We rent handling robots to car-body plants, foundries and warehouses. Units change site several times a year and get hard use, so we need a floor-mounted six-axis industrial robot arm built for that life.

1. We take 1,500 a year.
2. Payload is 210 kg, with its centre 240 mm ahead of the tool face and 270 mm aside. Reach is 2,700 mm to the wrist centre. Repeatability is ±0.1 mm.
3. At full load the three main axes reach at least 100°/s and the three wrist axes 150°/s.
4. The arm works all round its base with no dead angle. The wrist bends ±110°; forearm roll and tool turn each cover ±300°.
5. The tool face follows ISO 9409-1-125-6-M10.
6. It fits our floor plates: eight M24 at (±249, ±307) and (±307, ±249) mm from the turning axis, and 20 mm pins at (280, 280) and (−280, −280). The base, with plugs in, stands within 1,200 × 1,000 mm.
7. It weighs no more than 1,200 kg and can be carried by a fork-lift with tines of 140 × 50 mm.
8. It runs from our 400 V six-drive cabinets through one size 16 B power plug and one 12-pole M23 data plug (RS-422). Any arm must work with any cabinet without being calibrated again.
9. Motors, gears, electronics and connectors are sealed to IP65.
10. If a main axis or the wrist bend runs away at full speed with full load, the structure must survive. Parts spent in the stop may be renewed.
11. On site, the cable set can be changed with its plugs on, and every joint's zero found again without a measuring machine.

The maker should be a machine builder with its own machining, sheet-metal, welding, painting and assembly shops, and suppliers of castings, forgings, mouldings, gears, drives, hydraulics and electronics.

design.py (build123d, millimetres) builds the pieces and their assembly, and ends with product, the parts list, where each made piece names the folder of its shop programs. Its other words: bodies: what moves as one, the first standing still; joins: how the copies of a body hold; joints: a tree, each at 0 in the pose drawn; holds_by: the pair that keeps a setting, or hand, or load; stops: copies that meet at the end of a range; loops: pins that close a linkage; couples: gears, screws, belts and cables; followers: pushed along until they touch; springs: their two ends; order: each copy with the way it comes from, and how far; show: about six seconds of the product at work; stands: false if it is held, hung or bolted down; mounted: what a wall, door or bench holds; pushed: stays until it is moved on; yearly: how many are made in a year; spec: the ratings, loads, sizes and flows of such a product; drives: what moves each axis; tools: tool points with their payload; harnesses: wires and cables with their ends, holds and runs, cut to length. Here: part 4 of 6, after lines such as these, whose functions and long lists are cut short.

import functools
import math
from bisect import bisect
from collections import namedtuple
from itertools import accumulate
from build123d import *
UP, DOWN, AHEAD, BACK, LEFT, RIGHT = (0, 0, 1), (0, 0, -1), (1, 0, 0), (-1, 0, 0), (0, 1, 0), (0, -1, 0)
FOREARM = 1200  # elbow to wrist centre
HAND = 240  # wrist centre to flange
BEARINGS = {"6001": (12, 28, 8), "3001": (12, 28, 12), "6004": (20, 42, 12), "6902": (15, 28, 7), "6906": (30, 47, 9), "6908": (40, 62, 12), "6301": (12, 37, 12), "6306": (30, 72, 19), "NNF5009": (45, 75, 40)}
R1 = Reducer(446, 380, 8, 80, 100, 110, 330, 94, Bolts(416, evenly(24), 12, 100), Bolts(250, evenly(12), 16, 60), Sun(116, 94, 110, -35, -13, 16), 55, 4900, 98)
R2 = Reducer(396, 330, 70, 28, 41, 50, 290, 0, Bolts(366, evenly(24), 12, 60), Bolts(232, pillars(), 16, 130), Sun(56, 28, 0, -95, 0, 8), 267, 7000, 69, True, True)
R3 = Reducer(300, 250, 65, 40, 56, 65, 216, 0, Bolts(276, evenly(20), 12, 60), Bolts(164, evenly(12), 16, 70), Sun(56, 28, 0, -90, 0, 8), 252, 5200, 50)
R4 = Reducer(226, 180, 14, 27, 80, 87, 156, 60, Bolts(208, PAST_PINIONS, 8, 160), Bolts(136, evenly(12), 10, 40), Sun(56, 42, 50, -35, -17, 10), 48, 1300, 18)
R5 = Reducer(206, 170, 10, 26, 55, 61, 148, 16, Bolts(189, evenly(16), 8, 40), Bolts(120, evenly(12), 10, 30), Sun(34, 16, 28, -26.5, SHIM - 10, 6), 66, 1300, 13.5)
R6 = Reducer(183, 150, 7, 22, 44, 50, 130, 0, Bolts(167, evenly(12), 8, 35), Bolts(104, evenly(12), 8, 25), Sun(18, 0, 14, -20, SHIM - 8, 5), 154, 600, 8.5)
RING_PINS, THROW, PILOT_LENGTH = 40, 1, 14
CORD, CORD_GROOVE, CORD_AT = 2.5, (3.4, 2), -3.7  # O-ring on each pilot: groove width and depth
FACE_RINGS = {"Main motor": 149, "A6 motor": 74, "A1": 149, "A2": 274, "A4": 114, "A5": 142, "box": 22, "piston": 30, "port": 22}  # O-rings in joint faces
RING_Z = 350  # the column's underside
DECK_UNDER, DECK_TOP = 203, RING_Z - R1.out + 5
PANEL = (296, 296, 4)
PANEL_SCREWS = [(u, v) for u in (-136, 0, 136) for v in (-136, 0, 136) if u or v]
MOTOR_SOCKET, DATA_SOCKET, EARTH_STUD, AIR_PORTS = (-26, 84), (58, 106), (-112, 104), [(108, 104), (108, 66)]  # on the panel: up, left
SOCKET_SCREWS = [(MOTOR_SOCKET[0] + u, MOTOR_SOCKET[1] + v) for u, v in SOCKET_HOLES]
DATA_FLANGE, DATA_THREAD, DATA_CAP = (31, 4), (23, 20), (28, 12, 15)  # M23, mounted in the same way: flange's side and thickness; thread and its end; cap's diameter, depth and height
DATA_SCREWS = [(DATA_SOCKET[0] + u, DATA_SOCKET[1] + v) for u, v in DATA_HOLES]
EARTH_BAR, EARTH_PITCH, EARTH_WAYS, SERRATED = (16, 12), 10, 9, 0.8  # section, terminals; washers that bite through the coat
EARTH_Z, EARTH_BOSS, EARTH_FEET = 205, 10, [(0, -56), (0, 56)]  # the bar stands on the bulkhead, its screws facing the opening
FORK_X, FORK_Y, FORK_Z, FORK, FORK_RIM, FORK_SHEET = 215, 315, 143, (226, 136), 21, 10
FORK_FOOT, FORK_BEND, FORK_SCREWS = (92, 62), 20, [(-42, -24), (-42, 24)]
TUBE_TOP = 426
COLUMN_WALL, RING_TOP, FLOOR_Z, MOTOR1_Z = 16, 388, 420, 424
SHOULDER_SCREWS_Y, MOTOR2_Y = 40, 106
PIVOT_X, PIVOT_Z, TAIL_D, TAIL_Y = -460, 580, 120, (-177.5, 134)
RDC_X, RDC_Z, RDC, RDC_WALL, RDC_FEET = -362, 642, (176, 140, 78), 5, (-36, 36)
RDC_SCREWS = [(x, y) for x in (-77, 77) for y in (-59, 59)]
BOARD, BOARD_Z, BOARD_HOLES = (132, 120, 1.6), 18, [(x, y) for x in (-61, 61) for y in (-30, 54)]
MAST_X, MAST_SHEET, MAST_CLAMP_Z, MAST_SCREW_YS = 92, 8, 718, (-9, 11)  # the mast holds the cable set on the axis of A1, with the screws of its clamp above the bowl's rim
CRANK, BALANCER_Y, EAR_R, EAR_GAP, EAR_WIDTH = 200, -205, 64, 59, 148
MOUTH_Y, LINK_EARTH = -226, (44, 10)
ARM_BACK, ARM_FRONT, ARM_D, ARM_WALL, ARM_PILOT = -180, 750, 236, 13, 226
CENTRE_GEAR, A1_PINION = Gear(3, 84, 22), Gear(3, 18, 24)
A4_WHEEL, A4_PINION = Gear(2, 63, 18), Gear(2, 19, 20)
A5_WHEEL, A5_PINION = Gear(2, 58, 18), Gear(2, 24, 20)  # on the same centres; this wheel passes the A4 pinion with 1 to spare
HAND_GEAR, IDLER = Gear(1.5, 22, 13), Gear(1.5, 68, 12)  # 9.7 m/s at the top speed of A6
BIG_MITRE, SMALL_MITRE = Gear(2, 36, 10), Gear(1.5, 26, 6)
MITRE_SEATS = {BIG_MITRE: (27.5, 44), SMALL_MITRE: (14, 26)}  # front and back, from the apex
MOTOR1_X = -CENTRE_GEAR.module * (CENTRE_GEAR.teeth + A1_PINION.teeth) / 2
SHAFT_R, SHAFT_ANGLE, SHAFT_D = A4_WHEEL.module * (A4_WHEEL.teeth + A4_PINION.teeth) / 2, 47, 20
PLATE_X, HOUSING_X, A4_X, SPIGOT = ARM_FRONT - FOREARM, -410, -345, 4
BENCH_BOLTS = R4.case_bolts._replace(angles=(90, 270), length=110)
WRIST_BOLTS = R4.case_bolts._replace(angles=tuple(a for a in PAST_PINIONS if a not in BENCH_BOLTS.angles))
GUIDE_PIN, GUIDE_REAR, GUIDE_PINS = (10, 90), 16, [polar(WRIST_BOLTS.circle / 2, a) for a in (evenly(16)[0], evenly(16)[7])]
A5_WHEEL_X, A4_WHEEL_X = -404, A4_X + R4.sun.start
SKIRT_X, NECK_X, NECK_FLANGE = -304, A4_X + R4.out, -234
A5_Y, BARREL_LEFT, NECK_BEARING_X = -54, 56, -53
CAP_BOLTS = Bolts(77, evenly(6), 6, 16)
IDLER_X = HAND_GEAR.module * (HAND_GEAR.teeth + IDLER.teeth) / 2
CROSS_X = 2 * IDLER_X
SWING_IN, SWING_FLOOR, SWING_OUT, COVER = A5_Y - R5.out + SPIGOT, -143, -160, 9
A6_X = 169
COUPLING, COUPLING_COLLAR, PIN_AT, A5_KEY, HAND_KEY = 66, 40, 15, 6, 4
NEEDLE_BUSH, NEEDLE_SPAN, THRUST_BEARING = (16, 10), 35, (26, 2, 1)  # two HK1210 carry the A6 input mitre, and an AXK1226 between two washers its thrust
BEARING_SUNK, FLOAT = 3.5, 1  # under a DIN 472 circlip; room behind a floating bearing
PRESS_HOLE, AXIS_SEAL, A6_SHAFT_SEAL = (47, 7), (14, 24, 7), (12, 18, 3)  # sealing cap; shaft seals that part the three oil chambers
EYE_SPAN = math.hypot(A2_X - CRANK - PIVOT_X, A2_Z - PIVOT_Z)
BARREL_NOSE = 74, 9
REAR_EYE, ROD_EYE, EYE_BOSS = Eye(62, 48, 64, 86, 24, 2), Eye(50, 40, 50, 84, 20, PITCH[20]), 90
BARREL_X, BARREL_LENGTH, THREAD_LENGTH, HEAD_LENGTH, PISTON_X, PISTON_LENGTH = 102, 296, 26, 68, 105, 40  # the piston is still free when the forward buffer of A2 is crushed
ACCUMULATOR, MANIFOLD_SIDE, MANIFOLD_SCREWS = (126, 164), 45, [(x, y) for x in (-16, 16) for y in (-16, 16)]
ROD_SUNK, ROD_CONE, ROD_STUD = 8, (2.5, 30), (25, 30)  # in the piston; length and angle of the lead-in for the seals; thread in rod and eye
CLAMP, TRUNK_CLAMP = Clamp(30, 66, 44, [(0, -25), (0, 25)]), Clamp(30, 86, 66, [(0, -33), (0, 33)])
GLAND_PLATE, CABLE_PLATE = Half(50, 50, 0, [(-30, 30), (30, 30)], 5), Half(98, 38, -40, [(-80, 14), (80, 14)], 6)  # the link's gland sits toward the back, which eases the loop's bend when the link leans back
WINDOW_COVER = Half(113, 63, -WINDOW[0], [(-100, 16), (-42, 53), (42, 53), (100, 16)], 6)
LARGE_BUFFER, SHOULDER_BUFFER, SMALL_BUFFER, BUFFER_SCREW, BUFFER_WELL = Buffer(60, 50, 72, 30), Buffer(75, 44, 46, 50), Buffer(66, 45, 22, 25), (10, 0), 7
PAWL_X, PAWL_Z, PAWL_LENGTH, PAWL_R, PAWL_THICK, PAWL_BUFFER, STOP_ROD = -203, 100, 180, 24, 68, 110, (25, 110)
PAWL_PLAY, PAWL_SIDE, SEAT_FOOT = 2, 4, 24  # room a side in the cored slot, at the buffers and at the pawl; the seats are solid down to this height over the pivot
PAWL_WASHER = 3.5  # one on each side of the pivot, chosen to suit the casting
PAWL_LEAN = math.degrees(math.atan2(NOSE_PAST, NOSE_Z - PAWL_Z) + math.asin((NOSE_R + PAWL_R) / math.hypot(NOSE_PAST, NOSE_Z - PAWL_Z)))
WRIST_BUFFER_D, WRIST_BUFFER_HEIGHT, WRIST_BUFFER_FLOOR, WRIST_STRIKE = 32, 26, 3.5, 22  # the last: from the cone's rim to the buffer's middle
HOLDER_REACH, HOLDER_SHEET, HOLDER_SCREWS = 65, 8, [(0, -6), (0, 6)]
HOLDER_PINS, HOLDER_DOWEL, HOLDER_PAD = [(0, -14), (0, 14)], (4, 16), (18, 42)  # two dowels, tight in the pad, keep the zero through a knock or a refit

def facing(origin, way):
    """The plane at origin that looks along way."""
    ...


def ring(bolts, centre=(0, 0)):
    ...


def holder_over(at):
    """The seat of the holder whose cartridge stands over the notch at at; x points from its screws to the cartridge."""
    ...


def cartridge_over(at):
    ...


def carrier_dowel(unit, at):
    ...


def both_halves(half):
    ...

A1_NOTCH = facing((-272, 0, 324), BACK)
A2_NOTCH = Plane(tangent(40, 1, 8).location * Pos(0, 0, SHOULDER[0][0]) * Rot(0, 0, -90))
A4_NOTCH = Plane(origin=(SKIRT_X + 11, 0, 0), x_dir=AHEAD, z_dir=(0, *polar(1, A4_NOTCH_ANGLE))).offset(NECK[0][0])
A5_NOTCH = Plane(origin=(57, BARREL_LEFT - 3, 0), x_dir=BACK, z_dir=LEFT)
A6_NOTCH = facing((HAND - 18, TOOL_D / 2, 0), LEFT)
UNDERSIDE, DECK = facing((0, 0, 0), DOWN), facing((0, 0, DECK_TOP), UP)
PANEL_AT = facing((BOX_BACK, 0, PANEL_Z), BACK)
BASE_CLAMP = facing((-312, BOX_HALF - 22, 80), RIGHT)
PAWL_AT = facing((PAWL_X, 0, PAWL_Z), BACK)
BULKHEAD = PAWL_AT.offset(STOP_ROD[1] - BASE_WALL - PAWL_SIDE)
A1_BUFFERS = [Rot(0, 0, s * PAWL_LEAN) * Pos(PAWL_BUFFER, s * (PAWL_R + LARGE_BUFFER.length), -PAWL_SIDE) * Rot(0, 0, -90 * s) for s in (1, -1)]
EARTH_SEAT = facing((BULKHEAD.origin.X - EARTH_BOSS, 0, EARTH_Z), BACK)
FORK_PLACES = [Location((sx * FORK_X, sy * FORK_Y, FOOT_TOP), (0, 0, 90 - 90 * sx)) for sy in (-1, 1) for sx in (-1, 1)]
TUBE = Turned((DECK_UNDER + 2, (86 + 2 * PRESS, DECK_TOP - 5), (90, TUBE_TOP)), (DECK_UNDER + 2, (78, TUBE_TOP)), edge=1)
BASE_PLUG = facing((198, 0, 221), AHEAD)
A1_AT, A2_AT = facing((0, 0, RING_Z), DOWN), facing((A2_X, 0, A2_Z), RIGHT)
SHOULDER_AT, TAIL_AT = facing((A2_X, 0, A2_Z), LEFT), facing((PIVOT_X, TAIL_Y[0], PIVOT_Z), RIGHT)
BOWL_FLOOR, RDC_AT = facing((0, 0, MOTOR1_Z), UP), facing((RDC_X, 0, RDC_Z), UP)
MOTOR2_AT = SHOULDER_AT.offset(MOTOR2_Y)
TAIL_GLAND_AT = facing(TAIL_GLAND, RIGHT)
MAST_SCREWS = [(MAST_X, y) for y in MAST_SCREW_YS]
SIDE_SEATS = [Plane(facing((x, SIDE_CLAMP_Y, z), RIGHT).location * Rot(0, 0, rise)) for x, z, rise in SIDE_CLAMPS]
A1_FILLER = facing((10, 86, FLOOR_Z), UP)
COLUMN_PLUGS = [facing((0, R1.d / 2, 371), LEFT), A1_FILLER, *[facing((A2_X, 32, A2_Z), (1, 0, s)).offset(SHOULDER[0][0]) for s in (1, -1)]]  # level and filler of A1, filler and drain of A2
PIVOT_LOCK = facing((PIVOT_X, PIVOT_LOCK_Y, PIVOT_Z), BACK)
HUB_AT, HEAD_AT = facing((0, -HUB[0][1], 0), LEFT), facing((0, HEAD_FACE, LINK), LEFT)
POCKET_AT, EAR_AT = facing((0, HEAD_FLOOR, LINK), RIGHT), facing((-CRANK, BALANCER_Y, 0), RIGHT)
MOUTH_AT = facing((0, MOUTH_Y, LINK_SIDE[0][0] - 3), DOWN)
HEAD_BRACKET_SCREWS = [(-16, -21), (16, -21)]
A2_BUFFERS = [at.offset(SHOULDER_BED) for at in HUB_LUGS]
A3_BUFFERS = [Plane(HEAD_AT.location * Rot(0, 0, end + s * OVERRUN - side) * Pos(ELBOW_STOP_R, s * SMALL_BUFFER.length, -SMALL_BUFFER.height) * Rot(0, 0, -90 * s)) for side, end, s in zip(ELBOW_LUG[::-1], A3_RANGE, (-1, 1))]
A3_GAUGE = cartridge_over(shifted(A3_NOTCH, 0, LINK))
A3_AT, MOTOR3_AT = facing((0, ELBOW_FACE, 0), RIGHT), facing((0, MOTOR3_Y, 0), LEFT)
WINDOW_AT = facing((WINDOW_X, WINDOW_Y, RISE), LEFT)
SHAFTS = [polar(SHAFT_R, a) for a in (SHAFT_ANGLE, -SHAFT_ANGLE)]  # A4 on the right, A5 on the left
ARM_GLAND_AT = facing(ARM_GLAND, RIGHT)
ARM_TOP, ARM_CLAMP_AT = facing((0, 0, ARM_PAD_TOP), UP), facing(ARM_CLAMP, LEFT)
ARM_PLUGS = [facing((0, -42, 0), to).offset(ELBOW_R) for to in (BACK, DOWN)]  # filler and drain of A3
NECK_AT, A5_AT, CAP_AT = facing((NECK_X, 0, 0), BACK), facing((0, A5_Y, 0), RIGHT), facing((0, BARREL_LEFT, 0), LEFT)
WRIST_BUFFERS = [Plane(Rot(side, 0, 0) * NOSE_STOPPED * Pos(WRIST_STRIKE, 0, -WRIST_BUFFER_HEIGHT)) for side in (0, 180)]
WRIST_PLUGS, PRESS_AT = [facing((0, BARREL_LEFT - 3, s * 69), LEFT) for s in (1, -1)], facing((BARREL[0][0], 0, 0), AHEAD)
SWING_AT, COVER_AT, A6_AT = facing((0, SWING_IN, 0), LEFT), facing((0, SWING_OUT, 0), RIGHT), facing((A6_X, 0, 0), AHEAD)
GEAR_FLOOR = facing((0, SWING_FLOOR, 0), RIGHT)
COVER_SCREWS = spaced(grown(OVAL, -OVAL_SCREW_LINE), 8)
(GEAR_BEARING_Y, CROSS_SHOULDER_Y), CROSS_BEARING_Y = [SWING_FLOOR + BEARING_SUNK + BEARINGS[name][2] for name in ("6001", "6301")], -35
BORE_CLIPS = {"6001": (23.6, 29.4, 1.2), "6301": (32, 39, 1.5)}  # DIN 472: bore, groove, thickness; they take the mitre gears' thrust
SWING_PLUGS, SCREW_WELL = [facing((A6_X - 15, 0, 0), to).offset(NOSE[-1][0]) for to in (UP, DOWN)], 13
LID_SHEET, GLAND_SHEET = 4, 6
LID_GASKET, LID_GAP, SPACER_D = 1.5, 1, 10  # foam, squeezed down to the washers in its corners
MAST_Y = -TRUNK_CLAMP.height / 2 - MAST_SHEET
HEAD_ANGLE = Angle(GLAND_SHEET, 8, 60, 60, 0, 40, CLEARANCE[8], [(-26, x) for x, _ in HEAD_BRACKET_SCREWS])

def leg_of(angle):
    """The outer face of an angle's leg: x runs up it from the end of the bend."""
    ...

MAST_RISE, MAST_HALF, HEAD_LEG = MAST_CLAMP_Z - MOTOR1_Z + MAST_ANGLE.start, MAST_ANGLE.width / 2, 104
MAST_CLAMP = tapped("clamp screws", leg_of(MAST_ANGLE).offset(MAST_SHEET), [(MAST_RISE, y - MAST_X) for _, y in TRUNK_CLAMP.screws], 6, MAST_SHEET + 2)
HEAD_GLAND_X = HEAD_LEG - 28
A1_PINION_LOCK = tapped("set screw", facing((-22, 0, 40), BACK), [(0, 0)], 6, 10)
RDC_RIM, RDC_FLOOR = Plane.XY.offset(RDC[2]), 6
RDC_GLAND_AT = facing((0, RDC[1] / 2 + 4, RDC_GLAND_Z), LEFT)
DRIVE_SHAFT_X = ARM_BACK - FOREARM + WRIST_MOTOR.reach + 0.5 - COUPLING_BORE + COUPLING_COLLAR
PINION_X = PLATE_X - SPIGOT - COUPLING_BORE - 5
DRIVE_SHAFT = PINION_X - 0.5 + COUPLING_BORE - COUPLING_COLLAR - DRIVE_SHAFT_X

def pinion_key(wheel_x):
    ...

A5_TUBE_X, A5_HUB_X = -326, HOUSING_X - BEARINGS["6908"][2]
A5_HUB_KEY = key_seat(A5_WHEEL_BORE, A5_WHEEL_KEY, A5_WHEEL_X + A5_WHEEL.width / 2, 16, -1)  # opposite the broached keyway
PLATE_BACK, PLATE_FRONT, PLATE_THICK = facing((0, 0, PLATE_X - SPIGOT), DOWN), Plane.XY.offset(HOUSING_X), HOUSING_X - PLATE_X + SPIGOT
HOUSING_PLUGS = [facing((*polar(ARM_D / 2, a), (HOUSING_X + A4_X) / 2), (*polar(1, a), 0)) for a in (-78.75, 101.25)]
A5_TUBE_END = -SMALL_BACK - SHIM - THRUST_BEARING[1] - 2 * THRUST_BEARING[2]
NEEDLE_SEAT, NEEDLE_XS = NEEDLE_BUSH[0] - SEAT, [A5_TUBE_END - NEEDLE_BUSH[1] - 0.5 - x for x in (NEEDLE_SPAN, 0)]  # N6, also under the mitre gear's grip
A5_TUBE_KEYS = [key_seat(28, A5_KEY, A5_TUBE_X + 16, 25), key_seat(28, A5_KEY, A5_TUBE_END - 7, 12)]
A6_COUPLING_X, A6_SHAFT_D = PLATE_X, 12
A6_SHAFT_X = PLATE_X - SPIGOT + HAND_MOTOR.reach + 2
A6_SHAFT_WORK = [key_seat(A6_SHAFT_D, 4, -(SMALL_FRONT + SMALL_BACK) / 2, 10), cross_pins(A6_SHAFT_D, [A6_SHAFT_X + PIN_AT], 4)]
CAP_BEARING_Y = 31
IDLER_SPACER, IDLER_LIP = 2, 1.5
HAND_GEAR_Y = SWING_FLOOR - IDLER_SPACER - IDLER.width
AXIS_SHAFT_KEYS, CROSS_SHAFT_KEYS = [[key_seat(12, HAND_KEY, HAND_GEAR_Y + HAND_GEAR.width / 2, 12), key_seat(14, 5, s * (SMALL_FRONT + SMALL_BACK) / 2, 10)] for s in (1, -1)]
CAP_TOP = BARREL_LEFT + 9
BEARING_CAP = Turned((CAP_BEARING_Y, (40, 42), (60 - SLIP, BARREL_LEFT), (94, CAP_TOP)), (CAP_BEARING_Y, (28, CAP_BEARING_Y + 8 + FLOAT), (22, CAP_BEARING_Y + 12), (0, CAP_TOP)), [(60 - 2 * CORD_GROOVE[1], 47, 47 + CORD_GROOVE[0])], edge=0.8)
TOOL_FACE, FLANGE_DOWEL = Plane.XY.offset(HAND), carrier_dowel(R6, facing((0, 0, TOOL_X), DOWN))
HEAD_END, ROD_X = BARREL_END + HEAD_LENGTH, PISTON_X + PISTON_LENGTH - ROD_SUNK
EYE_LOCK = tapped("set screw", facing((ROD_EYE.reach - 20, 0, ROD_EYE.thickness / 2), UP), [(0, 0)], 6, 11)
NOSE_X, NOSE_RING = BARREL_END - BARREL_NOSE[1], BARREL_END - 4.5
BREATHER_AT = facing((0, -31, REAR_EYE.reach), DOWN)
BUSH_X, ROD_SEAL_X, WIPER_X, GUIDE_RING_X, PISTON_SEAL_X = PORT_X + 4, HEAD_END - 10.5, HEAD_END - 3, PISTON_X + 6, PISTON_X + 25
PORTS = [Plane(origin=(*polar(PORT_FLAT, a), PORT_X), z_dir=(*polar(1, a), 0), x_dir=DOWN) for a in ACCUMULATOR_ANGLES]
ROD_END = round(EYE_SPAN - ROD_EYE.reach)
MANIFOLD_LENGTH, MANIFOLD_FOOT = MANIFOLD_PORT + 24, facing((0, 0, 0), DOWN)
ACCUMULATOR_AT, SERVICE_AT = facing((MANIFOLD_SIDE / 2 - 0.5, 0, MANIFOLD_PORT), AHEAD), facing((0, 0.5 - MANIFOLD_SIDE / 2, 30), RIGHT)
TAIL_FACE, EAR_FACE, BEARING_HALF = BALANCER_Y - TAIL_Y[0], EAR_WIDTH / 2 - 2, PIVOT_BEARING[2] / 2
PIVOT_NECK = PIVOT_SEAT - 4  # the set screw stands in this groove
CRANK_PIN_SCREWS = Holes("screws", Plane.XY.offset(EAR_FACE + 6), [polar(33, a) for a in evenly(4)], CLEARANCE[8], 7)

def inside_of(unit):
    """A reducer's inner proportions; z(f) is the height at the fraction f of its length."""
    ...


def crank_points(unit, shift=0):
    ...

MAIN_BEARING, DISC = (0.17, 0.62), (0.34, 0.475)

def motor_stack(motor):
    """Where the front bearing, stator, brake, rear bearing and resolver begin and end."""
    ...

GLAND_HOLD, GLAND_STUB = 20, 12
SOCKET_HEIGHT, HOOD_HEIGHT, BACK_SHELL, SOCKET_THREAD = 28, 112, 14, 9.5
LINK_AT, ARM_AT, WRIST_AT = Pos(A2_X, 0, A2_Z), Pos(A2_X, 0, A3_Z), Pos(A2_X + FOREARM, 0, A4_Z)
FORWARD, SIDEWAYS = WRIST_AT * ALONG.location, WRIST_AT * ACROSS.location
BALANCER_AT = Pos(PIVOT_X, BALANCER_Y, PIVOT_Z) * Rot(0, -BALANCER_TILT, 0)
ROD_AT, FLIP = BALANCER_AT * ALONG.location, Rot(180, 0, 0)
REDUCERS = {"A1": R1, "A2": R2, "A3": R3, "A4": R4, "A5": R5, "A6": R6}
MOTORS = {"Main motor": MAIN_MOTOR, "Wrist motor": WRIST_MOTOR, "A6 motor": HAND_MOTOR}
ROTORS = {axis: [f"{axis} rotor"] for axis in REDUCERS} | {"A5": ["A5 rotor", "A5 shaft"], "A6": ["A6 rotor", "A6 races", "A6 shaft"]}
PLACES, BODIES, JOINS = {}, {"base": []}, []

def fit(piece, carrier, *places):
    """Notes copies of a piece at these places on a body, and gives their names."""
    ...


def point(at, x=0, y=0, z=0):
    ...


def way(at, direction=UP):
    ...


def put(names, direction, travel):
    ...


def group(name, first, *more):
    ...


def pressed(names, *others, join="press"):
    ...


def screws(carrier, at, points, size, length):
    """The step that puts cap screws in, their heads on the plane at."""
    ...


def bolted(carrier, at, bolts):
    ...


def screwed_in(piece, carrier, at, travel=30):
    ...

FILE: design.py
def set_screw(carrier, at, size, length):
    """The step that turns a set screw in until its tip stands at at."""
    return screwed_in(f"Set screw M{size}x{length}", carrier, at * Pos(0, 0, length), length + 8)


def face_ring(joint, carrier, at, travel=10):
    return screwed_in(f"O-ring {FACE_RINGS[joint]}", carrier, at * Pos(0, 0, CORD / 2 - CORD_GROOVE[1]), travel)


def buffer(name, size, carrier, at):
    """The steps that lay a buffer on its bed, tap its sleeve in and screw it down."""
    block = fit(name, carrier, at)
    return [put(block, way(at), 50), put(pressed(fit(f"{name} sleeve", carrier, at * Pos(*BUFFER_SCREW)), *block), way(at), 50), screws(carrier, at * Pos(0, 0, size.height - BUFFER_WELL), [BUFFER_SCREW], 6, size.screw)]


def gauge(carrier, piece, frame, at):
    """The steps that dowel a holder with its cartridge to piece, over the notch at at."""
    seat = frame * holder_over(at).location
    pins = pressed(fit("Dowel 4x16", carrier, *[seat * Pos(*p, HOLDER_SHEET - HOLDER_DOWEL[1]) for p in HOLDER_PINS]), piece)
    return [put(pins, way(seat), 12), screwed_in("Gauge holder", carrier, seat, 12), screws(carrier, seat * Pos(0, 0, HOLDER_SHEET), HOLDER_SCREWS, 5, 20), screwed_in("Mastering cartridge", carrier, frame * cartridge_over(at).location)]


def cable_entry(name, gland, piece, half, carrier, at, *way_in):
    """The steps that clamp a split gland in two half plates, and screw these over their opening."""
    outside, top = at * Pos(0, 0, GLAND_SHEET), GLAND_AT[name]
    return [group(f"{name} gland", fit(gland, carrier, top), *[put(fit(piece, carrier, place), way(place, LEFT), 30) for place in (at, outside * FLIP)], screwed_in("Gland nut", carrier, top * Pos(0, 0, -GLAND_SHEET) * FLIP)),
            {"put": [f"@{name} gland"], "path": [way(at, (0, 0, 12)), *way_in]}, screws(carrier, outside, both_halves(half), half.size, 16)]


def cable_clamp(name, piece, size, carrier, length, *way_in):
    """The steps that close a clamp round the cable set, once this is laid."""
    at = CLAMP_AT[name]
    heads = screws(carrier, at * Pos(0, 0, size.height), size.screws, 6, length)["put"]
    return [{"put": names, "path": [way(at, (0, 0, travel)), *way_in]} for names, travel in ((fit(piece, carrier, at), 30), (heads, length + 2))]


def earth_point(carrier, at, length):
    return [screwed_in("Serrated washer", carrier, at, 10), screws(carrier, at * Pos(0, 0, SERRATED), [(0, 0)], 8, length)]


def shim(gear, carrier, at):
    """The shim behind a mitre gear, chosen at assembly to set its mounting distance and backlash."""
    return fit("Large shim" if gear is BIG_MITRE else "Small shim", carrier, at * Pos(0, 0, MITRE_SEATS[gear][1]))


def dowel(carrier, frame, hole, piece, travel):
    at = frame * hole.at.location * Pos(*hole.points[0], -hole.depth)
    return put(pressed(fit("Dowel 8x16", carrier, at), piece), way(at), travel)


def keyed(carrier, at, seat, shaft):
    (start, _, r), (end, _, _) = seat.outlines[0]
    place = at * seat.at.location
    return put(pressed(fit(f"Key {2 * r:g}x{end - start + 2 * r:g}", carrier, place), shaft), way(place), 10)


def bearing(name, at, housing, housing_body, shaft, shaft_body):
    """A bearing's parts; a ring slides in its seat if no housing or shaft is named for it."""
    return pressed(fit(f"Bearing {name} outer ring", housing_body, at), *[housing] * bool(housing)) + fit(f"Bearing {name} cage", housing_body if housing else shaft_body, at) + pressed(fit(f"Bearing {name} inner ring", shaft_body, at), *[shaft] * bool(shaft))


def reducer(axis, at, case, output, sun, turned=0):
    """The first steps of a reducer's group: the unit and the O-ring on its pilot."""
    unit, name = REDUCERS[axis], f"{axis} reducer"
    z = inside_of(unit).z
    races = [at * Pos(0, 0, z(f)) for f in MAIN_BEARING]
    parts = fit(f"{name} case", case, at) + fit(f"{name} carrier", output, at) + fit(f"{name} sun", sun, at * Rot(0, 0, turned))
    parts += fit(f"{name} crank", output, *[at * Pos(*p) for p in crank_points(unit)]) + fit(f"{name} disc", output, *[at * Pos(s * THROW, 0, z(f)) for f, s in zip(DISC, (1, -1))])
    parts += fit(f"{name} outer race", case, *races) + fit(f"{name} inner race", output, *races) + fit(f"{name} seal", case, at * Pos(0, 0, z(0.8)))
    return parts, put(fit(f"O-ring {unit.pilot}", case, at * Pos(0, 0, CORD_AT)), way(at, DOWN), unit.back + 40)


def motor(axis, name, carrier, turned=0):
    at, stack, (rotor, *further) = MOTOR_AT[axis], motor_stack(MOTORS[name]), ROTORS[axis]
    races = [at * Pos(0, 0, stack[end][0]) for end in ("front", "rear")]
    parts = fit(f"{name} housing", carrier, at) + fit(f"{name} sockets", carrier, at) + fit(f"{name} shaft", ROTORS[axis][-1], at * Rot(0, 0, turned)) + fit(f"{name} rotor", rotor, at * Pos(0, 0, stack["stator"][0]))
    parts += [copy for part in ("stator", "brake", "resolver") for copy in fit(f"{name} {part}", carrier, at * Pos(0, 0, stack[part][0]))]
    return parts + fit(f"{name} outer race", carrier, *races) + fit(f"{name} inner race", (further or [rotor])[0], *races)


def motor_screws(name, at, carrier):
    return bolted(carrier, at * Pos(0, 0, -MOTORS[name].flange) * FLIP, MOTORS[name].bolts)


def meshed(wheel, pinion, angle):
    """How far a pinion at this angle about its wheel is turned, so that their teeth mesh."""
    return angle + 180 + (180 + angle * wheel.teeth) / pinion.teeth


PINION_TURNED = {"A4": meshed(A4_WHEEL, A4_PINION, SHAFT_ANGLE), "A5": meshed(A5_WHEEL, A5_PINION, -SHAFT_ANGLE)}
SHAFT_AT = {axis: FORWARD * Pos(*centre) * Rot(0, 0, turned) for centre, (axis, turned) in zip(SHAFTS, PINION_TURNED.items())}
UNIT_AT = {"A1": A1_AT.location, "A2": A2_AT.location, "A3": ARM_AT * A3_AT.location, "A4": FORWARD * Pos(0, 0, A4_X), "A5": WRIST_AT * A5_AT.location, "A6": FORWARD * Pos(0, 0, A6_X)}
MOTOR_AT = {"A1": facing((MOTOR1_X, 0, MOTOR1_Z), DOWN).location * Rot(0, 0, -90), "A2": MOTOR2_AT.location * FLIP * Rot(0, 0, 180), "A3": ARM_AT * MOTOR3_AT.location * FLIP,
            "A4": FORWARD * Pos(*SHAFTS[0], ARM_BACK - FOREARM) * Rot(0, 0, 180), "A5": FORWARD * Pos(*SHAFTS[1], ARM_BACK - FOREARM) * Rot(0, 0, 180), "A6": FORWARD * Pos(0, 0, PLATE_X - SPIGOT)}
PANEL_OUT, MAST_AT = PANEL_AT.offset(PANEL[2]).location, Pos(MAST_X, MAST_Y, MOTOR1_Z) * Rot(0, 0, -90)
BRACKET_AT = LINK_AT * POCKET_AT.location * Pos(0, HEAD_BRACKET_SCREWS[0][1] + HEAD_ANGLE.holes[0][0]) * Rot(0, 0, -90)
CLAMP_AT = {"base": BASE_CLAMP.location, "mast": MAST_AT * MAST_CLAMP.at.location * Pos(MAST_RISE, -MAST_X), "side": SIDE_SEATS[0].location, "loop": SIDE_SEATS[1].location, "flank": ARM_AT * ARM_CLAMP_AT.location}
ENTRY_AT = {"tail": TAIL_GLAND_AT.location, "mouth": LINK_AT * MOUTH_AT.location, "head": BRACKET_AT * leg_of(HEAD_ANGLE).location * Pos(HEAD_GLAND_X, 0), "arm": ARM_AT * ARM_GLAND_AT.location, "window": ARM_AT * WINDOW_AT.location}
GLAND_OFFSETS = {"mouth": CABLE_PLATE.gland, "window": WINDOW_COVER.gland}
GLAND_AT = {name: at * Pos(GLAND_OFFSETS.get(name, 0), 0, GLAND_SHEET) for name, at in ENTRY_AT.items()} | {"box": RDC_AT.location * RDC_GLAND_AT.location}
EARTH_AT = {"panel": PANEL_AT.location * Pos(*EARTH_STUD) * FLIP, "link": LINK_AT * POCKET_AT.location * Pos(*LINK_EARTH)}


def turntable():
    """Column, A1 reducer and base are screwed together upside down, and then stood on the floor."""
    at, half_pitch = UNIT_AT["A1"], 180 / A1_PINION.teeth
    pinion = Pos(MOTOR1_X, 0, RING_Z - R1.sun.shoulder - 1) * Rot(0, 0, -half_pitch)
    buffers = [PAWL_AT.location * place for place in A1_BUFFERS]
    return [
        group("A1 reducer", *reducer("A1", at, "column", "base", "A1 sun"), put(pressed(fit("Centre gear", "A1 sun", at * Pos(0, 0, R1.sun.start)), "A1 reducer sun-1"), UP, 40)),
        group("base", fit("Base", "base", Pos()), face_ring("A1", "base", DECK.offset(-5).location), put(fit("Large buffer", "base", *buffers), UP, 120),
              *[set_screw("base", place * Pos(*BUFFER_SCREW, LARGE_BUFFER.height - BUFFER_WELL), 10, LARGE_BUFFER.screw) for place in buffers],
              put(fit("Stop pawl", "stop pawl", PAWL_AT.location * Rot(0, 0, PAWL_LEAN)), way(PAWL_AT.location * Rot(0, 0, PAWL_LEAN), AHEAD), 200),
              put(fit("Pawl washer", "base", *[PAWL_AT.offset(z).location for z in (-PAWL_SIDE, PAWL_THICK + PAWL_SIDE - PAWL_WASHER)]), UP, 260),
              put(pressed(fit("Stop rod", "base", BULKHEAD.location * FLIP), "Base-1"), BACK, 280)),
        group("turntable", fit("Column", "column", Pos()), put(["@A1 reducer"], DOWN, 60), bolted("column", at * Pos(0, 0, R1.flange), R1.case_bolts),
              put(["@base"], DOWN, 120), bolted("base", facing((0, 0, DECK_UNDER + 2), DOWN).location, R1.out_bolts)),
        {"put": ["@turntable"]},
        group("cable tube", pressed(fit("Cable tube", "base", Pos()), "Base-1"), put(pressed(fit("Tube bush", "base", Pos(0, 0, TUBE.outside[0]) * FLIP), "Cable tube-1"), DOWN, 30)),
        put(["@cable tube"], UP, 700),
        put(pressed(fit("Tube seal", "column", Pos(0, 0, MOTOR1_Z - 12)), "Column-1"), UP, 460),
        put(pressed(fit("Tube bush", "base", Pos(0, 0, TUBE_TOP)), "Cable tube-1"), UP, 460),
        {"put": fit("Cable mast", "column", MAST_AT), "path": [[0, 0, 20], [-30, 0, 0], [0, 0, 450]]},
        screws("column", Pos(0, 0, MOTOR1_Z + MAST_SHEET), MAST_SCREWS, 8, 20) | {"travel": 480},
        group("A1 motor", motor("A1", "Main motor", "column", 90 + half_pitch),
              put(pressed(fit("A1 pinion", "A1 rotor", pinion), "Main motor shaft-1"), DOWN, 70), set_screw("A1 rotor", pinion * A1_PINION_LOCK.at.offset(-8).location, 6, 8)),
        face_ring("Main motor", "column", MOTOR_AT["A1"] * FLIP, 400),
        put(["@A1 motor"], UP, 400),
        motor_screws("Main motor", MOTOR_AT["A1"], "column"),
    ]


def shoulder():
    at = UNIT_AT["A2"]
    return [
        group("A2 reducer", *reducer("A2", at, "column", "link", "A2 rotor")),
        group("link", fit("Link", "link", LINK_AT), face_ring("A2", "link", LINK_AT * HUB_AT.offset(-5).location), put(["@A2 reducer"], LEFT, 40), bolted("link", at * Pos(0, 0, inside_of(R2).z(0.15)) * FLIP, R2.out_bolts),
              *[step for bed in A2_BUFFERS for step in buffer("Shoulder buffer", SHOULDER_BUFFER, "link", LINK_AT * bed.location)],
              *[step for bed in A3_BUFFERS for step in buffer("Small buffer", SMALL_BUFFER, "link", LINK_AT * bed.location)]),
        put(["@link"], RIGHT, 400),
        bolted("column", SHOULDER_AT.offset(SHOULDER_SCREWS_Y).location, R2.case_bolts),
        face_ring("Main motor", "column", MOTOR2_AT.location, 60),
        put(motor("A2", "Main motor", "column", 180), LEFT, 160),
        motor_screws("Main motor", MOTOR_AT["A2"], "column"),
    ]

def counterbalance():
    """Bellows and head go onto the rod over the cone at its rear end; the rod is held by its eye while the piston is screwed on.
    The cap, which holds no oil, is turned back until the rear eye stands square to the ports, and the lock nut is tightened against it."""
    rear, crank = Pos(PIVOT_X, BALANCER_Y, PIVOT_Z) * Plane.XZ.location, LINK_AT * EAR_AT.location
    rod_at = ROD_AT * Pos(0, 0, EYE_SPAN - ROD_EYE.reach - ROD_END)
    along, ports = way(ROD_AT), [ROD_AT * port.location for port in PORTS]
    back, eye_at = way(ROD_AT, DOWN), BALANCER_AT * Pos(EYE_SPAN, 0, 0) * Plane.XZ.location * Rot(0, 0, 180)
    return [
        group("cylinder head", fit("Cylinder head", "cylinder", ROD_AT), put(pressed(fit("Rod bush", "cylinder", ROD_AT * Pos(0, 0, BUSH_X)), "Cylinder head-1"), back, 100),
              put(fit("Rod seal", "cylinder", ROD_AT * Pos(0, 0, ROD_SEAL_X - 6.2)), along, 30), put(fit("Rod wiper", "cylinder", ROD_AT * Pos(0, 0, WIPER_X - 0.1) * FLIP), along, 20), *[face_ring("port", "cylinder", at) for at in ports]),
        group("rod eye", fit("Rod eye", "piston rod", eye_at),
              put(bearing("NNF5009", crank * Pos(0, 0, -BEARING_HALF), "Rod eye-1", "piston rod", None, "link"), RIGHT, 50)),
        group("rear eye", fit("Rear eye", "cylinder", BALANCER_AT * Plane.XZ.location), put(bearing("NNF5009", rear * Pos(0, 0, -BEARING_HALF), "Rear eye-1", "cylinder", "Rear pin-1", "column"), RIGHT, 50),
              put(fit("Thrust ring", "column", rear * FLIP * Pos(0, 0, BEARING_HALF)), LEFT, 20)),
        group("piston", fit("Piston", "piston rod", rod_at), face_ring("piston", "piston rod", rod_at * Pos(0, 0, ROD_X)),
              put(fit("Piston seal", "piston rod", rod_at * Pos(0, 0, PISTON_SEAL_X + 7.8) * FLIP), back, 50), put(pressed(fit("Guide ring", "piston rod", rod_at * Pos(0, 0, GUIDE_RING_X + 0.1)), "Piston-1", join="snap"), back, 30)),
        group("rod", fit("Piston rod", "piston rod", rod_at), put(fit("Rod stud", "piston rod", rod_at * Pos(0, 0, ROD_END - ROD_STUD[0])), along, 30),
              put(["@rod eye"], along, 40), set_screw("piston rod", eye_at * Pos(EYE_LOCK.at.origin.X, 0, ROD_EYE.thread / 2), 6, 6),
              put(pressed(fit("Bellows", "cylinder", ROD_AT), "Cylinder head-1"), back, 400), put(["@cylinder head"], back, 340), put(["@piston"], back, 20),
              screws("piston rod", rod_at * Pos(0, 0, PISTON_X + 20) * FLIP, [(0, 0)], 20, 45)),
        group("counterbalance", fit("Cylinder barrel", "cylinder", ROD_AT), put(fit(f"O-ring {BARREL_NOSE[0]}", "cylinder", ROD_AT * Pos(0, 0, NOSE_RING)), along, 12),
              put(["@rod"], along, 300),
              put(fit("Lock nut", "cylinder", ROD_AT * Pos(0, 0, BARREL_X + THREAD_LENGTH)), back, 60), put(fit("Cylinder cap", "cylinder", ROD_AT), back, 40), put(["@rear eye"], back, 40),
              screwed_in("Breather", "cylinder", ROD_AT * BREATHER_AT.location, 8),
              *[screwed_in("Manifold", "cylinder", at) for at in ports], *[screws("cylinder", at * Pos(0, 0, MANIFOLD_LENGTH), MANIFOLD_SCREWS, 6, 100) for at in ports],
              *[screwed_in("Accumulator", "cylinder", at * ACCUMULATOR_AT.location, 14) for at in ports],
              screwed_in("Pressure gauge", "cylinder", ports[0] * SERVICE_AT.location), screwed_in("Fill valve", "cylinder", ports[1] * SERVICE_AT.location)),
        {"put": ["@counterbalance"], "turn": {"at": point(crank), "axis": list(LEFT), "angle": 14}, "path": [[-140, 0, 0], [0, -400, 0]]},
        put(pressed(fit("Rear pin", "column", rear), "Column-1"), RIGHT, 130),
        set_screw("column", PIVOT_LOCK.offset(PIVOT_NECK / 2).location, 12, 35),
        put(fit("Thrust ring", "link", crank * Pos(0, 0, BEARING_HALF), crank * FLIP * Pos(0, 0, BEARING_HALF)), DOWN, 100),
        put(fit("Crank pin", "link", crank), RIGHT, 150),
        screws("link", crank * CRANK_PIN_SCREWS.at.location, CRANK_PIN_SCREWS.points, 8, 20),
        put(fit("Pivot cap", "column", rear), RIGHT, 20),
        screws("column", rear * Pos(0, 0, BEARING_HALF + 6), [(0, 0)], 12, 30),
    ]


def elbow():
    at = UNIT_AT["A3"]
    return [
        group("A3 reducer", *reducer("A3", at, "forearm", "link", "A3 rotor")),
        group("forearm", fit("Forearm", "forearm", ARM_AT), put(["@A3 reducer"], RIGHT, 140), bolted("forearm", at * Pos(0, 0, R3.flange), R3.case_bolts),
              face_ring("Main motor", "forearm", ARM_AT * MOTOR3_AT.location, 140), put(motor("A3", "Main motor", "forearm"), LEFT, 200), motor_screws("Main motor", MOTOR_AT["A3"], "forearm")),
        put(["@forearm"], LEFT, 40),
        bolted("link", LINK_AT * POCKET_AT.location, R3.out_bolts),
    ]


def drive_plate():
    """The drive plate with its guide pins and both pinions, which turn freely by their splined ends.
    Each front bearing is pressed onto its shaft at the bench. The shaft passes the seal with a sleeve over its spline, and a fork under the pinion pushes the outer ring home.
    The rear bearing is then pushed on by both rings, with the shaft's pinion end on the anvil."""
    pinions, on_plate = [], []
    for (axis, at), wheel_x in zip(SHAFT_AT.items(), (A4_WHEEL_X, A5_WHEEL_X)):
        rotor, shaft, end = ROTORS[axis][-1], f"{axis} pinion shaft-1", at * Pos(0, 0, PINION_X)
        pinions += [group(f"{axis} pinion", fit(f"{axis} pinion shaft", rotor, end), keyed(rotor, end, pinion_key(wheel_x), shaft), put(pressed(fit(f"{axis} pinion", rotor, at * Pos(0, 0, wheel_x - 1)), shaft), AHEAD, 30),
                          put(bearing("6004", at * Pos(0, 0, HOUSING_X - BEARINGS["6004"][2]), "Drive plate-1", "forearm", shaft, rotor), BACK, 120))]
        on_plate += [put(pressed(fit("Pinion seal", "forearm", at * Pos(0, 0, HOUSING_X - 14) * FLIP), "Drive plate-1"), AHEAD, 30),
                     put([f"@{axis} pinion"], AHEAD, 120),
                     put(bearing("6004", at * Pos(0, 0, PLATE_X - SPIGOT), "Drive plate-1", "forearm", shaft, rotor), BACK, 60), put(pressed(fit("Circlip", rotor, at * Pos(0, 0, PLATE_X - SPIGOT - 1.25)), shaft, join="snap"), BACK, 48)]
    pins = pressed(fit("Dowel 10x90", "forearm", *[FORWARD * Pos(*p, PLATE_X - SPIGOT - GUIDE_REAR) for p in GUIDE_PINS]), "Drive plate-1")
    return [*pinions, group("drive plate", fit("Drive plate", "forearm", FORWARD), put(pins, AHEAD, 70), *on_plate)]


def wrist_drive():
    """Each long shaft comes from behind, and is led onto its pinion's pilot through the service window. Its motor is turned by the housing until the spline enters."""
    from_behind = []
    for axis, at in SHAFT_AT.items():
        rotor = ROTORS[axis][-1]
        shaft = fit("Drive shaft", rotor, at * Pos(0, 0, DRIVE_SHAFT_X))
        ends = [at * Pos(0, 0, DRIVE_SHAFT_X - COUPLING_COLLAR), at * Pos(0, 0, DRIVE_SHAFT_X + DRIVE_SHAFT + COUPLING_COLLAR) * FLIP]
        from_behind += [group(f"{axis} shaft", shaft, *[put(pressed(fit("Shaft coupling", rotor, end), *shaft, join="weld"), way(end, DOWN), 30) for end in ends]),
                        put([f"@{axis} shaft"], BACK, 950), put(motor(axis, "Wrist motor", "forearm", PINION_TURNED[axis] - 180), BACK, 60), motor_screws("Wrist motor", MOTOR_AT[axis], "forearm")]
    return from_behind


def round_the_neck(carrier, x, bolts):
    """Screws beside the wrist's neck come in from the side."""
    return [{"put": fit(f"Screw M{bolts.size}x{bolts.length}", carrier, FORWARD * Pos(*p, x)), "path": [[bolts.length + 4, 0, 0], way(FORWARD, Vector(p) * 2)]} for p in ring(bolts)]


def wrist():
    """Each mitre shaft is located by one bearing and floats in the other. The A6 pinion is pressed on flush with its shaft's end, and set by its shim; the cross shaft's gear is backed by a block in the A6 bore.
    The A5 and A6 reducers stand on their carriers' faces while their gears are pressed on; each sun's collar bears on its carrier.
    The drive plate goes on at the bench: its pins lead from 30 out, each pinion meets its own wheel at 19 and is rocked into mesh, and the hub's bearing enters at 12.
    The A6 motor follows, its key and the coupling's slot in view. The wrist then goes onto the forearm closed, with no tooth to find."""
    a4, a5, a6 = UNIT_AT["A4"], UNIT_AT["A5"], UNIT_AT["A6"]
    cross, idler, half_pitch = Pos(CROSS_X, 0, 0) * SIDEWAYS, Pos(IDLER_X, 0, 0) * SIDEWAYS, 180 / BIG_MITRE.teeth
    pin, collar = FORWARD * Pos(0, 12, A6_SHAFT_X + PIN_AT) * Plane.XZ.location, FORWARD * Pos(0, 0, A5_TUBE_X - 13.5)
    pressed(["A5 hub-1"], "A5 tube-1")
    _, needle, race = THRUST_BEARING
    thrust = ("Thrust race", 0), ("Thrust cage", race), ("Thrust race", race + needle), ("Pinion shim", 2 * race + needle)
    return [
        group("A5 hub", fit("A5 hub", "A5 tube", FORWARD), keyed("A5 tube", FORWARD, A5_HUB_KEY, "A5 hub-1"), put(pressed(fit("A5 wheel", "A5 tube", FORWARD * Pos(0, 0, A5_WHEEL_X) * Rot(0, 0, 180)), "A5 hub-1"), BACK, 40),
              put(bearing("6908", FORWARD * Pos(0, 0, A5_HUB_X), None, "forearm", "A5 hub-1", "A5 tube"), BACK, 20)),
        group("A5 tube", fit("A5 tube", "A5 tube", FORWARD),
              put(bearing("6306", FORWARD * Pos(0, 0, NECK_X), "Wrist body-1", "wrist", "A5 tube-1", "A5 tube"), BACK, 100),
              put(bearing("6906", FORWARD * Pos(0, 0, NECK_BEARING_X - BEARINGS["6906"][2]), None, "wrist", "A5 tube-1", "A5 tube"), AHEAD, 50),
              put(pressed(fit("Seal race", "A5 tube", FORWARD * Pos(0, 0, NECK_X - 20)), "A5 tube-1"), BACK, 80),
              put(pressed(fit("A6 shaft seal", "A5 tube", FORWARD * Pos(0, 0, A5_TUBE_X + 0.5)), "A5 tube-1"), BACK, 10),
              put(shim(BIG_MITRE, "A5 tube", FORWARD * FLIP), AHEAD, 30), *[keyed("A5 tube", FORWARD, seat, "A5 tube-1") for seat in A5_TUBE_KEYS],
              *[put(pressed(fit("Needle bush", "A5 tube", FORWARD * Pos(0, 0, x)), "A5 tube-1"), AHEAD, 50) for x in NEEDLE_XS],
              put(fit("A6 shaft", "A6 shaft", FORWARD), BACK, 320), *[put(fit(piece, "A6 shaft", FORWARD * Pos(0, 0, A5_TUBE_END + x)), AHEAD, 20) for piece, x in thrust], keyed("A6 shaft", FORWARD, A6_SHAFT_WORK[0], "A6 shaft-1"),
              put(fit("Thrust washer", "A6 shaft", FORWARD * Pos(0, 0, A5_TUBE_X - 1.5)), BACK, 110), put(fit("Shaft collar", "A6 shaft", collar), BACK, 110), set_screw("A6 shaft", collar * facing((A6_SHAFT_D / 2, 0, 6), AHEAD).location, 6, 6),
              put(fit("A6 coupling", "A6 shaft", FORWARD), BACK, 40), put(pressed(fit("Dowel 4x24", "A6 shaft", pin), "A6 shaft-1"), way(pin), 30)),
        group("A4 reducer", *reducer("A4", a4, "forearm", "wrist", "A4 sun"), put(pressed(fit("A5 tube seal", "wrist", FORWARD * Pos(0, 0, NECK_X - 12)), "A4 reducer carrier-1"), AHEAD, 30)),
        group("A5 reducer", *reducer("A5", a5, "wrist", "swing frame", "A5 sun", half_pitch), put(shim(BIG_MITRE, "A5 sun", SIDEWAYS * FLIP * Rot(0, 0, half_pitch)), LEFT, 30),
              put(pressed(fit("Large mitre gear", "A5 sun", SIDEWAYS * FLIP * Rot(0, 0, half_pitch)), "A5 reducer sun-1"), LEFT, 30)),
        group("A6 reducer", *reducer("A6", a6, "swing frame", "flange", "A6 sun"), put(shim(SMALL_MITRE, "A6 sun", FORWARD * Pos(0, 0, CROSS_X)), BACK, 30),
              put(pressed(fit("Small mitre gear", "A6 sun", FORWARD * Pos(0, 0, CROSS_X)), "A6 reducer sun-1"), BACK, 30)),
        group("axis shaft", fit("Axis shaft", "axis shaft", SIDEWAYS), put(shim(SMALL_MITRE, "axis shaft", SIDEWAYS), RIGHT, 200), keyed("axis shaft", SIDEWAYS, AXIS_SHAFT_KEYS[1], "Axis shaft-1"),
              put(pressed(fit("Small mitre gear", "axis shaft", SIDEWAYS), "Axis shaft-1"), RIGHT, 200),
              put(bearing("6001", SIDEWAYS * Pos(0, 0, CAP_BEARING_Y), None, "wrist", "Axis shaft-1", "axis shaft"), LEFT, 20)),
        group("bearing cap", fit("Bearing cap", "wrist", SIDEWAYS), put(fit("O-ring 60", "wrist", SIDEWAYS * Pos(0, 0, BEARING_CAP.grooves[0][1] + CORD_GROOVE[0] / 2)), RIGHT, 30)),
        group("cross shaft", fit("Cross shaft", "cross shaft", cross), put(bearing("6902", cross * Pos(0, 0, CROSS_BEARING_Y - 7), None, "swing frame", "Cross shaft-1", "cross shaft"), LEFT, 40),
              put(shim(SMALL_MITRE, "cross shaft", cross * FLIP), LEFT, 20), keyed("cross shaft", cross, CROSS_SHAFT_KEYS[1], "Cross shaft-1")),
        group("idler", fit("A6 idler", "idler", idler * Pos(0, 0, HAND_GEAR_Y) * Rot(0, 0, 180 / IDLER.teeth)), put(bearing("3001", idler * Pos(0, 0, HAND_GEAR_Y), "A6 idler-1", "idler", "Dowel 12x30-1", "swing frame"), LEFT, 20)),
        group("swing frame", fit("Swing frame", "swing frame", WRIST_AT), face_ring("A5", "swing frame", WRIST_AT * SWING_AT.offset(-SPIGOT).location),
              put(pressed(fit("Axis shaft seal", "swing frame", WRIST_AT * SWING_AT.offset(-SPIGOT - AXIS_SEAL[2] - 1).location), "Swing frame-1"), LEFT, 20)),
        group("oval cover", fit("Oval cover", "swing frame", WRIST_AT * COVER_AT.location), put(fit("Cover O-ring", "swing frame", WRIST_AT * COVER_AT.offset(CORD_GROOVE[1] - CORD / 2).location), LEFT, 10)),
        group("tool flange", fit("Tool flange", "flange", FORWARD), dowel("flange", FORWARD, FLANGE_DOWEL, "Tool flange-1", 20)),
        group("wrist", fit("Wrist body", "wrist", WRIST_AT), put(["@A5 tube"], BACK, 300),
              {"put": pressed(fit("Large mitre gear", "A5 tube", FORWARD * FLIP), "A5 tube-1"), "path": [[32, 0, 0], [0, -100, 0]]},
              {"put": pressed(fit("Small mitre pinion", "A6 shaft", FORWARD * FLIP), "A6 shaft-1"), "path": [[16, 0, 0], [0, -100, 0]]},
              put(pressed(fit("End cap", "wrist", WRIST_AT * PRESS_AT.offset(-PRESS_HOLE[1] - 3).location), "Wrist body-1"), AHEAD, 20),
              dowel("wrist", WRIST_AT, carrier_dowel(R4, NECK_AT), "Wrist body-1", 60), face_ring("A4", "wrist", WRIST_AT * NECK_AT.location, 200),
              put(["@A4 reducer"], BACK, 200), *round_the_neck("wrist", NECK_FLANGE, R4.out_bolts),
              put(pressed(fit("A4 wheel", "A4 sun", FORWARD * Pos(0, 0, A4_WHEEL_X)), "A4 reducer sun-1"), BACK, 100),
              put(["@A5 hub"], BACK, 160), put(fit("Gear housing", "forearm", FORWARD), BACK, 110), put(["@drive plate"], BACK, 100), *round_the_neck("forearm", A4_X + R4.flange, BENCH_BOLTS),
              face_ring("A6 motor", "forearm", FORWARD * PLATE_BACK.location), put(motor("A6", "A6 motor", "forearm"), BACK, 60), motor_screws("A6 motor", MOTOR_AT["A6"], "forearm"),
              put(["@A5 reducer"], RIGHT, 50), bolted("wrist", a5 * Pos(0, 0, R5.flange), R5.case_bolts),
              put(["@swing frame"], RIGHT, 240), bolted("swing frame", WRIST_AT * GEAR_FLOOR.offset(-SCREW_WELL).location, R5.out_bolts),
              put(["@axis shaft"], LEFT, 230), put(["@bearing cap"], LEFT, 40), bolted("wrist", SIDEWAYS * Pos(0, 0, CAP_TOP), CAP_BOLTS),
              put(["@cross shaft"], RIGHT, 160),
              {"put": pressed(fit("Small mitre gear", "cross shaft", cross * FLIP), "Cross shaft-1"), "path": [[0, 14, 0], [70, 0, 0]]},
              *[step for at, shaft, carrier, size, clip in ((SIDEWAYS, "Axis shaft-1", "axis shaft", "6001", "Bore circlip"), (cross, "Cross shaft-1", "cross shaft", "6301", "Large bore circlip")) for step in (
                  put(bearing(size, at * Pos(0, 0, SWING_FLOOR + BEARING_SUNK), None, "swing frame", shaft, carrier), RIGHT, 40),
                  put(pressed(fit(clip, "swing frame", at * Pos(0, 0, SWING_FLOOR + BEARING_SUNK - BORE_CLIPS[size][2] - 0.05)), "Swing frame-1", join="snap"), RIGHT, 30),
                  put(fit("Gear spacer", carrier, at * Pos(0, 0, HAND_GEAR_Y + HAND_GEAR.width)), RIGHT, 30),
                  keyed(carrier, at, AXIS_SHAFT_KEYS[0], shaft) | {"path": [way(at * AXIS_SHAFT_KEYS[0].at.location, (0, 0, 3)), [0, -40, 0]]},
                  put(pressed(fit("A6 spur gear", carrier, at * Pos(0, 0, HAND_GEAR_Y)), shaft), RIGHT, 30), put(pressed(fit("Small circlip", carrier, at * Pos(0, 0, HAND_GEAR_Y - 1.05)), shaft, join="snap"), RIGHT, 10))],
              put(pressed(fit("Dowel 12x30", "swing frame", idler * Pos(0, 0, SWING_OUT + 0.5)), "Swing frame-1"), RIGHT, 40),  # the cover keeps it in its blind hole
              put(fit("Idler spacer", "swing frame", idler * Pos(0, 0, SWING_FLOOR - IDLER_SPACER)), RIGHT, 30), put(["@idler"], RIGHT, 30),
              put(fit("Idler spacer", "swing frame", idler * Pos(0, 0, HAND_GEAR_Y - IDLER_SPACER)), RIGHT, 30),
              put(["@oval cover"], RIGHT, 20), screws("swing frame", WRIST_AT * COVER_AT.offset(COVER - 4).location, COVER_SCREWS, 6, 16),
              put(["@A6 reducer"], AHEAD, 40), bolted("swing frame", a6 * Pos(0, 0, R6.flange), R6.case_bolts),
              put(["@tool flange"], AHEAD, 20), bolted("flange", FORWARD * Pos(0, 0, HAND - 8.5), R6.out_bolts)),
        put(["@wrist"], AHEAD, 230),
        *round_the_neck("forearm", A4_X + R4.flange, WRIST_BOLTS),
        *[screwed_in("Wrist buffer", "wrist", WRIST_AT * at.location) for at in WRIST_BUFFERS],
        *[screws("wrist", WRIST_AT * at.offset(WRIST_BUFFER_FLOOR).location, [(0, 0)], 4, 12) | {"travel": WRIST_BUFFER_HEIGHT + 12} for at in WRIST_BUFFERS],
    ]


def fittings():
    """Mastering gauges, plugs, the fork frames, cable fittings, the resolver box and the connector panel."""
    plugs = [("base", Pos(), [BASE_PLUG]), ("column", Pos(), COLUMN_PLUGS), ("forearm", ARM_AT, ARM_PLUGS), ("forearm", FORWARD, HOUSING_PLUGS), ("wrist", WRIST_AT, WRIST_PLUGS)]
    stud_at = PANEL_OUT * Pos(*EARTH_STUD)
    return [
        screwed_in("Mastering cartridge", "base", cartridge_over(A1_NOTCH).location),
        *gauge("link", "Link-1", LINK_AT, A2_NOTCH),
        screwed_in("Mastering cartridge", "link", LINK_AT * A3_GAUGE.location),
        *gauge("forearm", "Gear housing-1", WRIST_AT, A4_NOTCH),
        *gauge("swing frame", "Swing frame-1", WRIST_AT, A5_NOTCH),
        *gauge("swing frame", "Swing frame-1", WRIST_AT, A6_NOTCH),
        *[screwed_in("Oil plug M16", carrier, frame * at.location, 600 if at is A1_FILLER else 12) for carrier, frame, ports in plugs for at in ports],
        *[screwed_in("Oil plug M10", "swing frame", WRIST_AT * at.location) for at in SWING_PLUGS],
        *[put(fit("Fork frame", "base", at), LEFT if at.position.Y > 0 else RIGHT, 260) for at in FORK_PLACES],
        *[screws("base", at * Pos(0, 0, FORK_SHEET), FORK_SCREWS, 12, 30) for at in FORK_PLACES],
        put(fit("Elbow cable bracket", "link", BRACKET_AT), RIGHT, 160),
        screws("link", LINK_AT * POCKET_AT.offset(GLAND_SHEET).location, HEAD_BRACKET_SCREWS, 8, 16),
        *[face_ring("box", "column", RDC_AT.location * Pos(x, 0)) for x in RDC_FEET],
        put(fit("Resolver box", "column", RDC_AT.location), UP, 100),
        screws("column", RDC_AT.offset(RDC_FLOOR).location, [(x, 0) for x in RDC_FEET], 8, 16),
        put(fit("Resolver board", "column", RDC_AT.offset(BOARD_Z).location), UP, 100),
        screws("column", RDC_AT.offset(BOARD_Z + BOARD[2]).location, BOARD_HOLES, 3, 8),
        put(fit("Serrated washer", "base", *[EARTH_SEAT.location * Pos(*p) for p in EARTH_FEET]), BACK, 10),
        screwed_in("Earth bar", "base", EARTH_SEAT.offset(SERRATED).location, 200),
        screws("base", EARTH_SEAT.offset(SERRATED + EARTH_BAR[1]).location, EARTH_FEET, 8, 25),
        *earth_point("link", EARTH_AT["link"], 16),
        screwed_in("Box gland", "column", GLAND_AT["box"]),
        *cable_clamp("mast", "Trunk clamp", TRUNK_CLAMP, "column", 80, [0, 0, 250]),
        *cable_clamp("base", "Trunk clamp", TRUNK_CLAMP, "base", 80, [-250, 0, 0]),
        *[step for name in ("side", "loop") for step in cable_clamp(name, "Side clamp", CLAMP, "column", 55)],
        *cable_clamp("flank", "Arm clamp", CLAMP, "forearm", 55),
        *cable_entry("tail", "Gland", "Gland plate", GLAND_PLATE, "column", ENTRY_AT["tail"], [0, -18, 0], [0, 0, -40], [0, -300, 0]),
        *cable_entry("mouth", "Gland", "Link cable plate", CABLE_PLATE, "link", ENTRY_AT["mouth"]),
        group("head gland", fit("Gland", "link", GLAND_AT["head"]), screwed_in("Gland nut", "link", ENTRY_AT["head"] * FLIP)),
        put(["@head gland"], way(ENTRY_AT["head"], AHEAD), 56),
        *cable_entry("arm", "Gland", "Gland plate", GLAND_PLATE, "forearm", ENTRY_AT["arm"]),
        *cable_entry("window", "Window gland", "Window cover", WINDOW_COVER, "forearm", ENTRY_AT["window"]),
        screwed_in("Motor socket", "base", PANEL_OUT * Pos(*MOTOR_SOCKET), 40),
        screwed_in("Data socket", "base", PANEL_OUT * Pos(*DATA_SOCKET), 40),
        group("panel", fit("Connector panel", "base", PANEL_AT.location), *[screwed_in("Port cap", "base", PANEL_OUT * Pos(*p)) for p in AIR_PORTS],
              *earth_point("base", EARTH_AT["panel"], 30), screwed_in("Serrated washer", "base", stud_at, 40), *[screwed_in("Earth nut", "base", stud_at * Pos(0, 0, SERRATED + z), 40) for z in (0, 6.8)]),
        put(["@panel"], BACK, 60),
        screws("base", PANEL_OUT, SOCKET_SCREWS, 4, 12),
        screws("base", PANEL_OUT, DATA_SCREWS, 3, 8),
        screws("base", PANEL_OUT, PANEL_SCREWS, 6, 12),
        screwed_in("Data cap", "base", PANEL_OUT * Pos(*DATA_SOCKET, DATA_THREAD[1] - DATA_CAP[1])),
        screwed_in("Lid gasket", "column", RDC_AT.offset(RDC[2]).location),
        put(fit("Lid spacer", "column", *[RDC_AT.location * Pos(*p, RDC[2]) for p in RDC_SCREWS]), UP, 20),
        put(fit("Resolver box lid", "column", RDC_AT.offset(RDC[2] + LID_GAP).location), UP, 40),
        screws("column", RDC_AT.offset(RDC[2] + LID_GAP + LID_SHEET).location, RDC_SCREWS, 5, 16),
        put(pressed(fit("Motor plug", "base", PANEL_OUT * Pos(*MOTOR_SOCKET, SOCKET_HEIGHT)), "Motor socket-1"), BACK, 30),  # the socket's lever latches it
    ]


ORDER = [*turntable(), *shoulder(), *counterbalance(), *elbow(), *drive_plate(), *wrist(), *wrist_drive(), *fittings()]

# ---------------------------------------------------------------- wiring: single wires and screened cables in sleeves
# Drives, brake outputs and the stop circuit are in the control cabinet, which is left out. From it come:
#   through the motor socket, 400 V three-phase from one drive for each motor, protective earth on its leading contact, and 24 V 1 A from one brake output for each brake;
#     A1 to A3: 1.2 N m/A, 22.5 A at 27 N m, peaks to 59 A; A4 and A5: 1.3 N m/A, 8.5 A at 11 N m, peaks to 18 A; A6: 1.1 N m/A, 5.5 A at 6 N m, peaks to 11 A;
#     the axes never bear these together, and the drives hold the mean over a work cycle to 18 A, which 6 mm2 carries in the full bundle;
#   through the data socket, 24 V 0.4 A and an RS-422 link for the resolver board.
# The cabinet's earth lead goes on the stud in the panel. A lead joins it to the bar that is screwed to the base, and this earths the motor socket, each motor and the link; column and forearm are earthed through their motors' unpainted seats.
# The board makes 12 V, 5 V and 3.3 V, and excites and reads each motor's resolver and thermistor on J1 to J6, by one screened cable each.
MOTOR_CABLES = {"A1": ("Main motor", 1, 6), "A2": ("Main motor", 2, 6), "A3": ("Main motor", 3, 6), "A4": ("Wrist motor", 1, 1.5), "A5": ("Wrist motor", 2, 1.5), "A6": ("A6 motor", 1, 1.0)}  # copy, mm2
BRAKE_WIRE, EARTH_WIRE = 1.0, 6
CORE_COLOURS = ("white", "brown", "green", "yellow", "grey", "pink", "blue", "red")  # DIN 47100


def motor_ends(axis):
    kind, copy, *_ = MOTOR_CABLES[axis]
    sockets = (("power", "M40 6" if kind == "Main motor" else "M23 6", MOTORS[kind].power), ("signal", "M17 9", MOTORS[kind].signal))
    return {f"{axis} {name}": {"on": f"{kind} housing-{copy}", "by": plug, "at": point(MOTOR_AT[axis], *mouth), "out": way(MOTOR_AT[axis], (Vector(mouth) - Vector(root)).normalized()), "keyed": "coded insert and label"} for name, plug, (root, mouth, _) in sockets}


def signal_cable(start, end, nets, section):
    cores = [[net, str(k), str(k), colour, 0.4 if "+24V" in nets and k < 3 else 0.03] for k, (net, colour) in enumerate([*zip(nets, CORE_COLOURS), ("SCREEN", "bare drain")], 1)]
    return {"kind": f"{len(cores)}x{section} screened twisted-pair robot cable", "from": start, "to": end, "cores": cores}


def motor_wires(axis):
    """Net, pin of the motor socket, pin at the motor, mm2, colour and amps of each of a motor's live wires; pin 3 of a motor is its earth."""
    number, (kind, _, section) = int(axis[1]), MOTOR_CABLES[axis]
    phases = [(net, pin, section, colour, MOTORS[kind].amps) for net, pin, colour in (("U", 1, "black"), ("V", 2, "brown"), ("W", 6, "grey"))]
    return [(f"{axis} {net}", str(5 * number - 4 + k), *rest) for k, (net, *rest) in enumerate([*phases, ("BRAKE+", 4, BRAKE_WIRE, "red", 1), ("BRAKE-", 5, BRAKE_WIRE, "blue", 1)])]


EARTHED = [("motor socket.PE", EARTH_WIRE), *[(f"{axis} power.3", section) for axis, (_, _, section) in MOTOR_CABLES.items()], ("link earth.1", EARTH_WIRE), ("panel earth.1", EARTH_WIRE)]


def clamped(name, copy, size=CLAMP):
    return {"by": copy, "at": point(CLAMP_AT[name], z=size.height / 2), "along": way(CLAMP_AT[name], AHEAD), "after": copy}


def sealed(name, copy):
    return {"by": copy, "at": point(GLAND_AT[name], z=GLAND_HOLD), "along": way(GLAND_AT[name])} | ({"after": f"@{name} gland"} if name in ENTRY_AT else {})


def lugged(name, screw, out):
    """A ring lug under the head of an earth screw; the head is drawn right down on its washer"""
    at = point(EARTH_AT[name], z=SERRATED)
    return {"on": f"{screw}-{[point(place) for place in PLACES[screw]].index(at) + 1}", "by": "ring M8", "at": at, "out": list(out), "row": way(EARTH_AT[name])}


def covered(cover, *via):
    return {"via": list(via), "cover": cover}


HARNESS = {
    "name": "Cable set",
    "after": "Box gland-1",
